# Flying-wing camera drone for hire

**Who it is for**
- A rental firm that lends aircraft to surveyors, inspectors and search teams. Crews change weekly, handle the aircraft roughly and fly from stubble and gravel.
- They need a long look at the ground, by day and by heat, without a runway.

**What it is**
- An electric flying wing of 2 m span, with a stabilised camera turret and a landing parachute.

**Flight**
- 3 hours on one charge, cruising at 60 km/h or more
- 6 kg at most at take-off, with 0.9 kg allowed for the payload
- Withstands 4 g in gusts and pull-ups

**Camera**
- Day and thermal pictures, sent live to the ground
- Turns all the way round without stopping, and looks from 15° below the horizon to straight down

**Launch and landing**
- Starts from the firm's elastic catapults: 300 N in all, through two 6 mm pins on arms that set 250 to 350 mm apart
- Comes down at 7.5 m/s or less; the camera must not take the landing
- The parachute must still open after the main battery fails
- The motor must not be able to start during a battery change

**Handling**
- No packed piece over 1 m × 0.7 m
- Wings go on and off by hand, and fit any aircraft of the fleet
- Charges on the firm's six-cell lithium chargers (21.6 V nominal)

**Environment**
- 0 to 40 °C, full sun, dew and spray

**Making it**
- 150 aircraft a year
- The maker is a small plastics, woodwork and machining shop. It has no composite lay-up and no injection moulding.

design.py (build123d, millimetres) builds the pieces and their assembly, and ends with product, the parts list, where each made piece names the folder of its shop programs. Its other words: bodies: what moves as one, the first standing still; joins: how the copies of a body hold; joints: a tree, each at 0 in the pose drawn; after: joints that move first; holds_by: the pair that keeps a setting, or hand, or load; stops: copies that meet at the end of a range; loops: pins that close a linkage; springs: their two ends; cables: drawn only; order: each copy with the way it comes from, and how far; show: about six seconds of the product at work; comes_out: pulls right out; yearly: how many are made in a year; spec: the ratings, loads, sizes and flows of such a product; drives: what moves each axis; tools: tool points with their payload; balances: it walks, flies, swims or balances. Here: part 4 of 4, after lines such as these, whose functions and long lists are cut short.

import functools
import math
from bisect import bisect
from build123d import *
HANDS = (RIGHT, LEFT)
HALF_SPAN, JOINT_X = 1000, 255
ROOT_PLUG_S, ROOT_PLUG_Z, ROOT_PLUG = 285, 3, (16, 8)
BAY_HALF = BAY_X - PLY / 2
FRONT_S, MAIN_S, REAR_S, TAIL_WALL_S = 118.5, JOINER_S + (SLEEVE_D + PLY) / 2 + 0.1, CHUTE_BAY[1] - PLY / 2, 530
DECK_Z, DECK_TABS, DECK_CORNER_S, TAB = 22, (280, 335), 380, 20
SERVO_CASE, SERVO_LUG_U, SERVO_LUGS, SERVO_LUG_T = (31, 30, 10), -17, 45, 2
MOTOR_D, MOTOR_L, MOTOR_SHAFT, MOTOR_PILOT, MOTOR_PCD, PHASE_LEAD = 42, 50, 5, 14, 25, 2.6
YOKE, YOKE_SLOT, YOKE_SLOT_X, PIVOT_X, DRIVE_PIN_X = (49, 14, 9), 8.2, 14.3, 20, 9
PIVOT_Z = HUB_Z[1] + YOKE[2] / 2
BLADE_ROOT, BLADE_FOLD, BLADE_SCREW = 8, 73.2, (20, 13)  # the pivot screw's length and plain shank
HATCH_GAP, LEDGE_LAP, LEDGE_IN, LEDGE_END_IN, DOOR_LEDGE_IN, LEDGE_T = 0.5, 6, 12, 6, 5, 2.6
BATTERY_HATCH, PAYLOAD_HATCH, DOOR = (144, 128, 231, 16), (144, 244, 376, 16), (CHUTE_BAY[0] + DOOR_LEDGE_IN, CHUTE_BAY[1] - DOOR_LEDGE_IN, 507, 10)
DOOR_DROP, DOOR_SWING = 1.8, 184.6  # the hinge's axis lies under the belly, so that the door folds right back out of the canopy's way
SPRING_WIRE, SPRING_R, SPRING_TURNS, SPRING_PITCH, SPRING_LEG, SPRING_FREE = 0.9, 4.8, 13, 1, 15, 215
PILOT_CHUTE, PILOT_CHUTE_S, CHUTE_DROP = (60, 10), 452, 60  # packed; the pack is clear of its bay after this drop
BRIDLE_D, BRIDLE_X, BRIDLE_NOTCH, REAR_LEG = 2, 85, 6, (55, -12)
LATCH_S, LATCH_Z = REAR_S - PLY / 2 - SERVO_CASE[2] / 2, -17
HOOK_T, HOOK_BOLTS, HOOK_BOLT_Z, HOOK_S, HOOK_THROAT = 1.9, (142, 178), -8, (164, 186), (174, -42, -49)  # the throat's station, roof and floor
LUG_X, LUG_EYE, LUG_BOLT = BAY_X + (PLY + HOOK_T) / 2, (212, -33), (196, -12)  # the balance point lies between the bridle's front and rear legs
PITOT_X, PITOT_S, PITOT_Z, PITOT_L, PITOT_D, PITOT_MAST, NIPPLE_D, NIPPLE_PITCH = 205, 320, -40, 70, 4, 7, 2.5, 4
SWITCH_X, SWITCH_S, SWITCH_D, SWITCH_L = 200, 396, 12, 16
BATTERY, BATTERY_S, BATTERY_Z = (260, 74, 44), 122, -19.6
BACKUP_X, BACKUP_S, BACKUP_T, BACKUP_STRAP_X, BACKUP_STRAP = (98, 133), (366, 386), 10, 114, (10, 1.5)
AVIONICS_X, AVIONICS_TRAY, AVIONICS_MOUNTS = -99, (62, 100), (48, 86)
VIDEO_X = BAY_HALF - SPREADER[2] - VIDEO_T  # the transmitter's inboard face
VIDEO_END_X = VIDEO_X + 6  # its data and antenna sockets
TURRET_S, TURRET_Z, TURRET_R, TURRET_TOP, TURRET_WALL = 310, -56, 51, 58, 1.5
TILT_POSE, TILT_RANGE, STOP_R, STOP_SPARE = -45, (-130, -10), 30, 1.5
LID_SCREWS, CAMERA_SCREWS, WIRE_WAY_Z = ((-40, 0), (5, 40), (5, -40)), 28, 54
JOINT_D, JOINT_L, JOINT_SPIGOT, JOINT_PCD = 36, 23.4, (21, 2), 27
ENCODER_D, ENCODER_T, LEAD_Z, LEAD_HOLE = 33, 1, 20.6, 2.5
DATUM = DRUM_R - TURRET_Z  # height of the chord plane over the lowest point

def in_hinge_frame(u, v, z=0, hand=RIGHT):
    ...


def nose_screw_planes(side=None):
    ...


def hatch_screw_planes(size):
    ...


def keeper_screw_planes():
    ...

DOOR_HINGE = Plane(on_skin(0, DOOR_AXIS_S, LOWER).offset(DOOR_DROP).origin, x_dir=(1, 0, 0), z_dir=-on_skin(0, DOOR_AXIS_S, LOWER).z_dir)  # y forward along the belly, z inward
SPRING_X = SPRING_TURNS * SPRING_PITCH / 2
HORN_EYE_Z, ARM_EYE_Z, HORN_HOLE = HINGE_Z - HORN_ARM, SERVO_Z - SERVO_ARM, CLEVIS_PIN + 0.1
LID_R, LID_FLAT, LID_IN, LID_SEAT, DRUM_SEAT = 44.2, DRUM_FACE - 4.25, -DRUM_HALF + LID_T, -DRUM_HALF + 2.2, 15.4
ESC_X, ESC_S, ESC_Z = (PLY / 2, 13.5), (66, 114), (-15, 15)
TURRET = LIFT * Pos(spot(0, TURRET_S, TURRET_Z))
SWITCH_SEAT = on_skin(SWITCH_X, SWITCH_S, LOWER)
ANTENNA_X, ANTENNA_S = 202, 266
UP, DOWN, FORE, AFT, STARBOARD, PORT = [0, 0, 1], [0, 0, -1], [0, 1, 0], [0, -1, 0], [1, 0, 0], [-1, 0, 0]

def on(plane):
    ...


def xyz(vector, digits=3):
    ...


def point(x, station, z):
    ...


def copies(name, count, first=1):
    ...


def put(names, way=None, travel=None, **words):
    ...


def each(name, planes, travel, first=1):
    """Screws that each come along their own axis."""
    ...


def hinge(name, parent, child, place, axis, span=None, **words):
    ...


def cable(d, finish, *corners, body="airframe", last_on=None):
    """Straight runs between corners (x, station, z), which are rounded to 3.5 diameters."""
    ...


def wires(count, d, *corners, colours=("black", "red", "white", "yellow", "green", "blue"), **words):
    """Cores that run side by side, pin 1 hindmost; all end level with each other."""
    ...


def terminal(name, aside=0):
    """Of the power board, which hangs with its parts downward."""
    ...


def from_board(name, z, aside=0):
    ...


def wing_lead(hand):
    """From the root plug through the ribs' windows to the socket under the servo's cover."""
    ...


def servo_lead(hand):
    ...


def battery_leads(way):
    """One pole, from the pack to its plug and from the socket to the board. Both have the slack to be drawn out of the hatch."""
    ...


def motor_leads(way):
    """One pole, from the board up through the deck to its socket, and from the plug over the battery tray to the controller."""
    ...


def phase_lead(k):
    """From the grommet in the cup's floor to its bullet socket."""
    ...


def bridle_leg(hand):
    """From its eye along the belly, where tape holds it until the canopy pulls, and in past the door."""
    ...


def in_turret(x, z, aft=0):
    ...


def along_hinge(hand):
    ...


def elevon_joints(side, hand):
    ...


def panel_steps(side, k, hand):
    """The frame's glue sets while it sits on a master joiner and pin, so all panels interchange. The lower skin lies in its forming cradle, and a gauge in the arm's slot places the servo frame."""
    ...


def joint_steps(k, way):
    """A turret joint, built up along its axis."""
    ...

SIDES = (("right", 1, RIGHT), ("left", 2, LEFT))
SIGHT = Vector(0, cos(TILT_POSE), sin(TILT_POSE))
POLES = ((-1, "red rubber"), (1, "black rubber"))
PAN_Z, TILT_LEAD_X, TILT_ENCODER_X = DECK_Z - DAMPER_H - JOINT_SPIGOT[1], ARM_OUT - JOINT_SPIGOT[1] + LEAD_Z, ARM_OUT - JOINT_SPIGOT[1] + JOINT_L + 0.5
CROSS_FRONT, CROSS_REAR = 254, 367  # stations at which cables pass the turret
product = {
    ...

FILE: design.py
    "joints": [
        hinge("propeller", "airframe", "propeller", point(0, -PIVOT_Z, 0), FORE),
        *(hinge(f"{side} blade", "propeller", f"{side} blade", point(hand * PIVOT_X, -PIVOT_Z, 0), (0, 0, -hand), [0, BLADE_FOLD], after={"propeller": 90}, holds_by="load") for side, _, hand in SIDES),
        *(joint for side, _, hand in SIDES for joint in elevon_joints(side, hand)),
        hinge("latch", "airframe", "latch", point(0, LATCH_S, LATCH_Z), UP, [0, 90]),
        hinge("door", "airframe", "door", on(DOOR_HINGE).position, PORT, [0, DOOR_SWING], after={"latch": 90}, holds_by=["Latch finger-1", "Keeper-1"]),
        {"name": "parachute", "type": "slide", "on": "airframe", "moves": "pack", "at": point(0, PILOT_CHUTE_S, 0), "axis": DOWN, "range": [0, CHUTE_DROP], "comes_out": True,
         "after": {"latch": 90, "door": DOOR_SWING}, "holds_by": ["Parachute-1", "Door frame-1"]},
        hinge("pan", "airframe", "turret", TURRET.position, UP),
        hinge("tilt", "turret", "camera", TURRET.position, STARBOARD, [end - TILT_POSE for end in TILT_RANGE]),
    ],
    "loops": [{"between": [f"{side} pushrod", f"{side} elevon"], "at": xyz(in_hinge_frame(0, 0, HORN_EYE_Z + DATUM, hand)), "axis": xyz(along_hinge(hand), 6)} for side, _, hand in SIDES],
    "stops": [
        *({"joint": f"{side} blade", "at": end, "between": [f"Blade-{k}", stop]} for side, k, _ in SIDES for end, stop in ((0, "Propeller yoke-1"), (BLADE_FOLD, "Motor cup-1"))),
        {"joint": "door", "at": DOOR_SWING, "between": ["Keeper screw-1", "Lower centre skin-1"]},
    ],
    "springs": [{"copy": "Door spring-1", "from": ["airframe", xyz((on(DOOR_HINGE) * Pos(SPRING_X, -SPRING_LEG, SPRING_R)).position)],
                 "to": ["door", xyz((on(DOOR_HINGE) * Pos(-SPRING_X, SPRING_LEG, SPRING_R)).position)]}],
    "drives": [
        {"joint": "propeller", "by": ["Motor stator-1", "Motor rotor-1"], "rated": 0.55, "peak": 0.8, "speed": 10000 * 6},
        *({"joint": f"{side} servo", "by": [f"Servo case-{k}", f"Servo arm-{k}"], "rated": 0.25, "peak": 0.6, "speed": 400} for side, k, _ in SIDES),
        {"joint": "latch", "by": ["Latch servo case-1", "Latch servo disc-1"], "rated": 0.25, "peak": 0.6, "speed": 400},
        *({"joint": name, "by": [f"Joint stator-{k}", f"Joint rotor-{k}"], "rated": 0.05, "peak": 0.1, "speed": 120} for k, name in enumerate(("pan", "tilt"), 1)),
    ],
    "tools": [{"on": "Payload plate-1", "at": xyz(TURRET.position), "payload_kg": 0.9}],
    "balances": True,
    # Rails: the battery gives 21.6 V and 45 A through the XT60 plug to the power board, whose shunt measures it.
    #   21.6 V 40 A  motor controller (two leads of 2.5 mm2 with a second XT60 pair, and a throttle lead), and from it the propeller motor (three phase leads with bullet plugs); it also brakes the propeller.
    #                Its power limit is set to the motor's 800 W, so that full throttle on a full battery overloads neither the motor nor this rail
    #   7.4 V 3 A    both elevon servos (through the root plugs and a plug under each cover) and the latch servo, with their pulses from the autopilot; it also keeps the backup cell charged.
    #                At the board the contacts stand 3.96 mm apart in the right elevon's plug, 3 mm in the left's and 2.5 mm in the latch's, so that none fits another's socket
    #   6.6 V        the backup cell stays plugged in, and takes over the latch servo through a diode; with no pulses that runs to its fail-safe position and frees the parachute.
    #                The autopilot reads the volts of the cell and of the latch, and starts no flight without both
    #   5 V 3 A      autopilot and airspeed sensor; the autopilot feeds the modem and the satellite receiver
    #   12 V 3 A     video transmitter and turret controller, which drives the pan motor (3 cores) and reads its encoder (4). The slip ring's 12 ways are the tilt motor (3),
    #                its encoder (5 V, ground, angle) and the cameras (12 V, ground, and two Ethernet pairs for both video streams and their control)
    # The arming switch in the belly breaks the latch's supply with one pole and the throttle line with the other. It is pressed once the autopilot runs and released after the landing:
    # then the motor can't start, the door stays shut through a battery change, and the cell feeds nothing.
    "cables": [
        *(cable(3.2, colour, *corners) for way, colour in POLES for corners in (*battery_leads(way), *motor_leads(way))),
        *wires(2, 0.9, *from_board("throttle", 3), (56, terminal("throttle")[1], 3), (56, terminal("throttle")[1], 33), (46, 258, 33), (46, 190, 33), (4, 134, 33), (4, 106, 29), (4, 106, ESC_Z[1]),
               colours=("white", "black")),
        *(cable(PHASE_LEAD, "black rubber", *phase_lead(k)) for k in range(3)),
        *wires(2, 2, *from_board("autopilot", 0), (66, CROSS_FRONT, 0), (-62, CROSS_FRONT, 0), (-62, 284, 0), (-78, 284, 0), colours=("grey", "black")),
        *wires(3, 1.1, *from_board("left servo", -6), (66, CROSS_FRONT, -6), (-105, CROSS_FRONT, -6), (-135, 256, 13), (-185, 256, 13), (-215, ROOT_PLUG_S, ROOT_PLUG_Z), (-240, ROOT_PLUG_S, ROOT_PLUG_Z)),
        *wires(3, 1.1, *from_board("right servo", 1.5), (142, 302.5, 1.5), (175, 302.5, 1.5), (215, ROOT_PLUG_S, ROOT_PLUG_Z), (240, ROOT_PLUG_S, ROOT_PLUG_Z)),
        *(wire for hand in HANDS for lead in (wing_lead, servo_lead) for wire in wires(3, 1.1, *lead(hand))),
        *wires(3, 1.1, *from_board("latch", 2), (58, 345, 2), (56, LATCH_S, 13), (SERVO_CASE[1] / 2, LATCH_S, 13)),
        *wires(2, 1.1, *from_board("backup", 2), (126, sum(BACKUP_S) / 2, 2), (126, sum(BACKUP_S) / 2, DECK_Z - BACKUP_T)),
        *wires(4, 1, *from_board("arming", -2), (135, 356, -2), (137, 366, 6), (SWITCH_X - 20, 366, 6), (SWITCH_X - 14, SWITCH_S, 9), (SWITCH_X - 2, SWITCH_S, 9), (SWITCH_X - 2, SWITCH_S, SWITCH_SEAT.origin.Z + SWITCH_L - 1)),
        *wires(2, 1.3, *from_board("payload", 0), (66, CROSS_REAR, 0), (-93, CROSS_REAR, 0), (-93, 351, 0)),
        *wires(2, 1.1, *from_board("video", 0), (VIDEO_X - 2, 327, 0)),
        cable(2, "grey rubber", (-105, 351, 0), (-105, CROSS_REAR + 4, 0), (-80, CROSS_REAR + 4, -8), (60, CROSS_REAR + 4, -8), (90, CROSS_REAR, -8), (VIDEO_END_X, CROSS_REAR, -8), (VIDEO_END_X, 345, -8)),
        cable(1.2, "black rubber", (VIDEO_END_X, 307.5, -1), (VIDEO_END_X, 302.5, -1.8), (172, 302.5, -1.8), (ANTENNA_X, 288, -3), (ANTENNA_X, ANTENNA_S + 3, -3)),
        *wires(4, 0.7, *from_board("airspeed", -6), (131, 336, -6), (133, 350, 8), (158, 350, 8), (158, 344.5, 8)),
        *(cable(3.6, colour, (PITOT_X, s, 0), (PITOT_X, s, 14), (166, s, 14)) for s, colour in ((PITOT_S - NIPPLE_PITCH / 2, "white rubber"), (PITOT_S + NIPPLE_PITCH / 2, "blue rubber"))),  # total and static hose
        *wires(4, 0.8, (-120, 282, 0), (-137, 282, 0)),
        cable(1.2, "black rubber", (-BAY_HALF, 272, 3), (-170, 272, 3), (-185, ANTENNA_S, -3), (3 - ANTENNA_X, ANTENNA_S, -3)),
        *wires(4, 0.8, (-120, 304, 0), (-200, 304, 0), (-200, 334, 0)),
        *wires(3, 0.8, (AVIONICS_X, 311.5, 0), (AVIONICS_X, 315.5, 0)),
        *wires(3, 0.7, (-81, 324, 0), (-58, 324, 0), (-56, TURRET_S, PAN_Z + LEAD_Z), (-JOINT_D / 2, TURRET_S, PAN_Z + LEAD_Z)),
        *wires(4, 0.5, (-81, 327, 0), (-55, 327, 0), (-53, 314, 16), (-53, 314, 32), (-12, TURRET_S, 32), (-12, TURRET_S, PAN_Z + JOINT_L)),  # pan encoder
        # Into the slip ring: tilt motor, tilt encoder, cameras
        *(wire for count, d, s, x, z in ((3, 0.6, 333, -3, 33.5), (3, 0.5, 337, 0, 35), (6, 0.5, 342, 4, 36.8))
          for wire in wires(count, d, (-81, s, 0), (x / 2 - 61, s, 0), (x / 2 - 61, 317, 14), (x / 2 - 61, 317, z), (x, TURRET_S, z), (x, TURRET_S, PAN_Z + JOINT_L + 1))),
        # And out of it, in the same order
        *wires(3, 0.6, in_turret(1.5, 62, 0.6), in_turret(1.5, WIRE_WAY_Z - 0.6, 0.6), in_turret(TILT_LEAD_X, WIRE_WAY_Z - 0.6, 0.6), in_turret(TILT_LEAD_X, JOINT_D / 2), body="turret"),
        *wires(3, 0.5, in_turret(2.5, 62, -0.6), in_turret(2.5, WIRE_WAY_Z + 0.6, -0.6), in_turret(TILT_ENCODER_X + 0.5, WIRE_WAY_Z + 0.6, -0.6), in_turret(TILT_ENCODER_X + 0.5, 20), in_turret(TILT_ENCODER_X - 0.5, 10),
               body="turret"),
        *wires(6, 0.5, in_turret(-1.5, 62), in_turret(-1.5, WIRE_WAY_Z), in_turret(-36, WIRE_WAY_Z), in_turret(-36, 0), in_turret(LID_IN, 0), body="turret", last_on="camera"),
        *(cable(BRIDLE_D, "grey fabric", *bridle_leg(hand)) for hand in HANDS),
        *(cable(BRIDLE_D, "grey fabric", *((hand * REAR_LEG[0], REAR_S + aft, REAR_LEG[1]) for aft in (-4, 8))) for hand in HANDS),  # the rear legs, which hold the aircraft level under the canopy
    ],
    "order": [
        {"group": "deck", "steps": [put("Deck-1"), put(copies("Tee nut", 4), UP, 10), put([*copies("Damper ball", 4), *copies("Standoff", 4)], DOWN, 20), put(copies("Standoff screw", 4), UP, 15)]},
        {"group": "rear wall", "steps": [put("Rear bulkhead-1"), put(["Latch servo case-1", "Latch servo disc-1"], FORE, 20), put(copies("Latch screw", 2), AFT, 20),
                                         put(copies("Latch nut", 2), FORE, 10), put("Latch finger-1", DOWN, 30), put(copies("Finger screw", 2), DOWN, 20)]},
        {"group": "parachute bay", "steps": [put("Parachute bulkhead-1"), put("Parachute wall-1", STARBOARD, 20), put("Parachute wall-2", PORT, 20), put("Tail bulkhead-1", AFT, 20), put("@rear wall", FORE, 30)]},
        {"group": "front wall", "steps": [put("Keel-1"), put("Nose sleeve-1", FORE, 20), put("Front bulkhead-1", AFT, 20), put(copies("Battery pad", 2), AFT, 20)]},
        {"group": "battery bay", "steps": [put("Main bulkhead-1"), put(copies("Tray rib", 2), FORE, 20), put("Battery tray-1", DOWN, 70), put("@front wall", FORE, 30)]},
        {"group": "right wall", "steps": [put("Bay wall-1"), put("Heat spreader-1", PORT, 20), put("Video transmitter-1", PORT, 20)]},
        {"group": "frame", "steps": [
            put("Bay wall-2"), put("Modem-1", STARBOARD, 20),
            *(put(f"@{group}", STARBOARD, 330) for group in ("battery bay", "deck", "parachute bay")), put("@right wall", STARBOARD, 30), put("Airspeed sensor-1", STARBOARD, 20),
            *(step for _, k, hand in SIDES for step in (put(f"Launch hook-{k}", (hand, 0, 0), 20), put(copies("Hook bolt", 2, 2 * k - 1), (hand, 0, 0), 20), put(copies("Hook nut", 2, 2 * k - 1), (-hand, 0, 0), 10))),
            *(step for _, k, hand in SIDES for step in (put(f"Bridle lug-{k}", (hand, 0, 0), 20), put(f"Lug bolt-{k}", (hand, 0, 0), 20), put(f"Lug nut-{k}", (-hand, 0, 0), 10),
                                                        put(f"Shelf-{k}", (hand, 0, 0), 20), put(f"Antenna-{k}", UP, 20), put(f"Centre rib-{k}", (hand, 0, 0), 20),
                                                        put([f"Pin bush-{k}", f"Root socket-{k}"], (hand, 0, 0), 40))),
            put("Satellite receiver-1", UP, 40), put("Sleeve-1", STARBOARD, 520)]},
        {"group": "drive", "steps": [put("Motor cup-1"), put(["Motor stator-1", "Motor rotor-1"], FORE, 60), put(copies("Motor screw", 4), AFT, 20)]},
        *({"group": f"{name} plug", "steps": [put(f"Power socket-{k}"), put(f"Power plug-{k}", way, 15)]} for k, (name, way) in enumerate((("battery", PORT), ("motor", FORE)), 1)),
        {"group": "avionics", "steps": [put("Avionics tray-1"), put(["Autopilot-1", "Turret controller-1"], DOWN, 20)]},
        {"group": "pan joint", "steps": [*joint_steps(1, UP), put(["Slip ring body-1", "Slip ring rotor-1"], UP, 30), put("Payload plate-1", DOWN, 20), put(copies("Housing screw", 4), DOWN, 15)]},
        {"group": "tilt joint", "steps": joint_steps(2, STARBOARD)},
        {"group": "drum", "steps": [put("Camera drum-1"), put(copies("Window gasket", 2), SIGHT, 15), put(["Glass window-1", "Germanium window-1"], SIGHT, 15), put("Window bezel-1", SIGHT, 15),
                                    put(copies("Bezel screw", 2), SIGHT, 15)]},
        {"group": "cameras", "steps": [put("Camera lid-1"), put("Camera-1", STARBOARD, 30), put(copies("Camera screw", 4), PORT, 15)]},
        {"group": "idle arm", "steps": [put("Turret arm-1"), put(["Bearing inner-5", "Bearing outer-5"], STARBOARD, 15), put("Stop pin-1", STARBOARD, 15)]},
        {"group": "turret", "steps": [
            put("Turret fork-1"), put("@pan joint", UP, 20), put(copies("Flange screw", 4), DOWN, 15), put("@tilt joint", STARBOARD, 20), put(copies("Housing screw", 4, 5), PORT, 15),
            put("@drum", PORT, 60), put(copies("Flange screw", 4, 5), PORT, 50), put("@cameras", PORT, 50), put(copies("Lid screw", 3), PORT, 15), put("@idle arm", PORT, 20), put(copies("Arm screw", 2), PORT, 15),
            *(step for _, k, hand in SIDES for step in (put(f"Turret cheek-{k}", (hand, 0, 0), 40), put(copies("Cheek screw", 3, 3 * k - 2), (hand, 0, 0), 30)))]},
        {"group": "door", "steps": [put("Parachute door-1"), put("Door frame-1", UP, 30)]},
        *(group for side, k, hand in SIDES for group in panel_steps(side.title(), k, hand)),

        put("Lower centre skin-1"), put(["Battery ledge-1", "Payload ledge-1", "Door ledge-1", "Right centre lip-1", "Left centre lip-1"], UP, 50), put("Arming switch-1", -SWITCH_SEAT.z_dir, 30),
        *each("Hatch insert", [*hatch_screw_planes(BATTERY_HATCH), *hatch_screw_planes(PAYLOAD_HATCH)], 10),
        put("@frame", UP, 90), put("Pitot probe-1", DOWN, 50), put("Upper centre skin-1", UP, 60),
        # What wears or burns out goes in after the skins are shut, by the way that it comes out again; the backup cell's strap is threaded beforehand
        put("@drive", FORE, 70), *each("Nose screw", nose_screw_planes(), 15),
        put("Motor controller-1", path=[[12, 0, 0], [0, -85, 0], [0, 0, -70]]), put("@motor plug", path=[[-5, 0, 0], [0, 0, -14], [0, 12, 0], [0, 0, -70]]),
        put("Backup cell-1", path=[[0, 0, -20], [0, 30, 0], [0, 0, -60]]), put("Backup strap-1", in_place="tied"),
        put("Power board-1", DOWN, 60), put(copies("Board screw", 4), DOWN, 60), put(copies("Damper", 4), DOWN, 70),
        put("@avionics", DOWN, 60), put("@turret", DOWN, 80), put(copies("Payload screw", 4), DOWN, 120),
        put("Keeper-1", path=[[0, -12, 0], [0, 0, -30]]), put(["Parachute-1", "Pilot chute-1"], DOWN, 70), put("Door spring-1", DOWN, 30),
        put("@door", DOWN, 40), put("Door pin-1", STARBOARD, 70), *each("Keeper screw", keeper_screw_planes(), 15),
        put("Joiner-1", STARBOARD, 700),
        *(step for side, k, hand in SIDES for step in (put(f"Fin-{k}", (hand, 0, 0), 190), put(f"@{side.title()} panel", (hand, 0, 0), 210), put(f"{side.title()} joint strip-1", UP, 20))),
        # The straps are threaded through the tray before the upper skin goes on, and hang out of the hatch; here they are closed
        put("Battery-1", path=[[0, BATTERY_S - BATTERY_HATCH[1] - LEDGE_IN - 2.5, 0], [0, 0, -70]]), put(copies("Battery strap", 2), in_place="tied"), put("@battery plug", DOWN, 40),
        put(["Battery gasket-1", "Payload gasket-1"], DOWN, 100), put(["Battery hatch-1", "Payload hatch-1"], DOWN, 100),
        *each("Hatch screw", [*hatch_screw_planes(BATTERY_HATCH), *hatch_screw_planes(PAYLOAD_HATCH)], 15),
        put("Propeller hub-1", FORE, 20), put("Set screw-1", UP, 20), put("Set screw-2", DOWN, 20), put("Drive pin-1", FORE, 30), put("Propeller yoke-1", FORE, 30), put("Propeller washer-1", FORE, 20),
        put("Propeller nut-1", FORE, 20),
        *(step for _, k, hand in SIDES for step in (put(f"Blade-{k}", (hand, 0, 0), 20), put(f"Blade screw-{k}", (0, 0, -hand), 30), put(f"Blade nut-{k}", (0, 0, hand), 15))),
    ],
    "show": [
        {"move": {"propeller": 720, "right servo": 22, "left servo": -22, "tilt": 35}, "seconds": 1.2},
        {"move": {"propeller": 1800, "right servo": -22, "left servo": 22, "pan": 180}, "seconds": 1.5, "steady": True},
        {"move": {"propeller": 2610, "right servo": 0, "left servo": 0, "pan": 360, "tilt": -85}, "seconds": 1.5},
        {"move": {"right blade": BLADE_FOLD, "left blade": BLADE_FOLD, "latch": 90}, "seconds": 0.9},
        {"move": {"door": DOOR_SWING}, "seconds": 0.7},
        {"move": {"parachute": CHUTE_DROP}, "seconds": 0.5},
    ],
    "spec": {"grams": 5700, "size": [2 * HALF_SPAN, 630, None], "volts": 21.6, "watts": 144, "run_hours": 3,
             "loads": [*({"on": f"Launch hook-{k}", "newtons": 150, "way": FORE, "at": point(hand * LUG_X, HOOK_THROAT[0], sum(HOOK_THROAT[1:]) / 2)} for _, k, hand in SIDES),
                       *({"on": f"Bridle lug-{k}", "newtons": 250, "way": [0, -0.8, -0.6], "at": point(hand * LUG_X, *LUG_EYE)} for _, k, hand in SIDES)]},
}
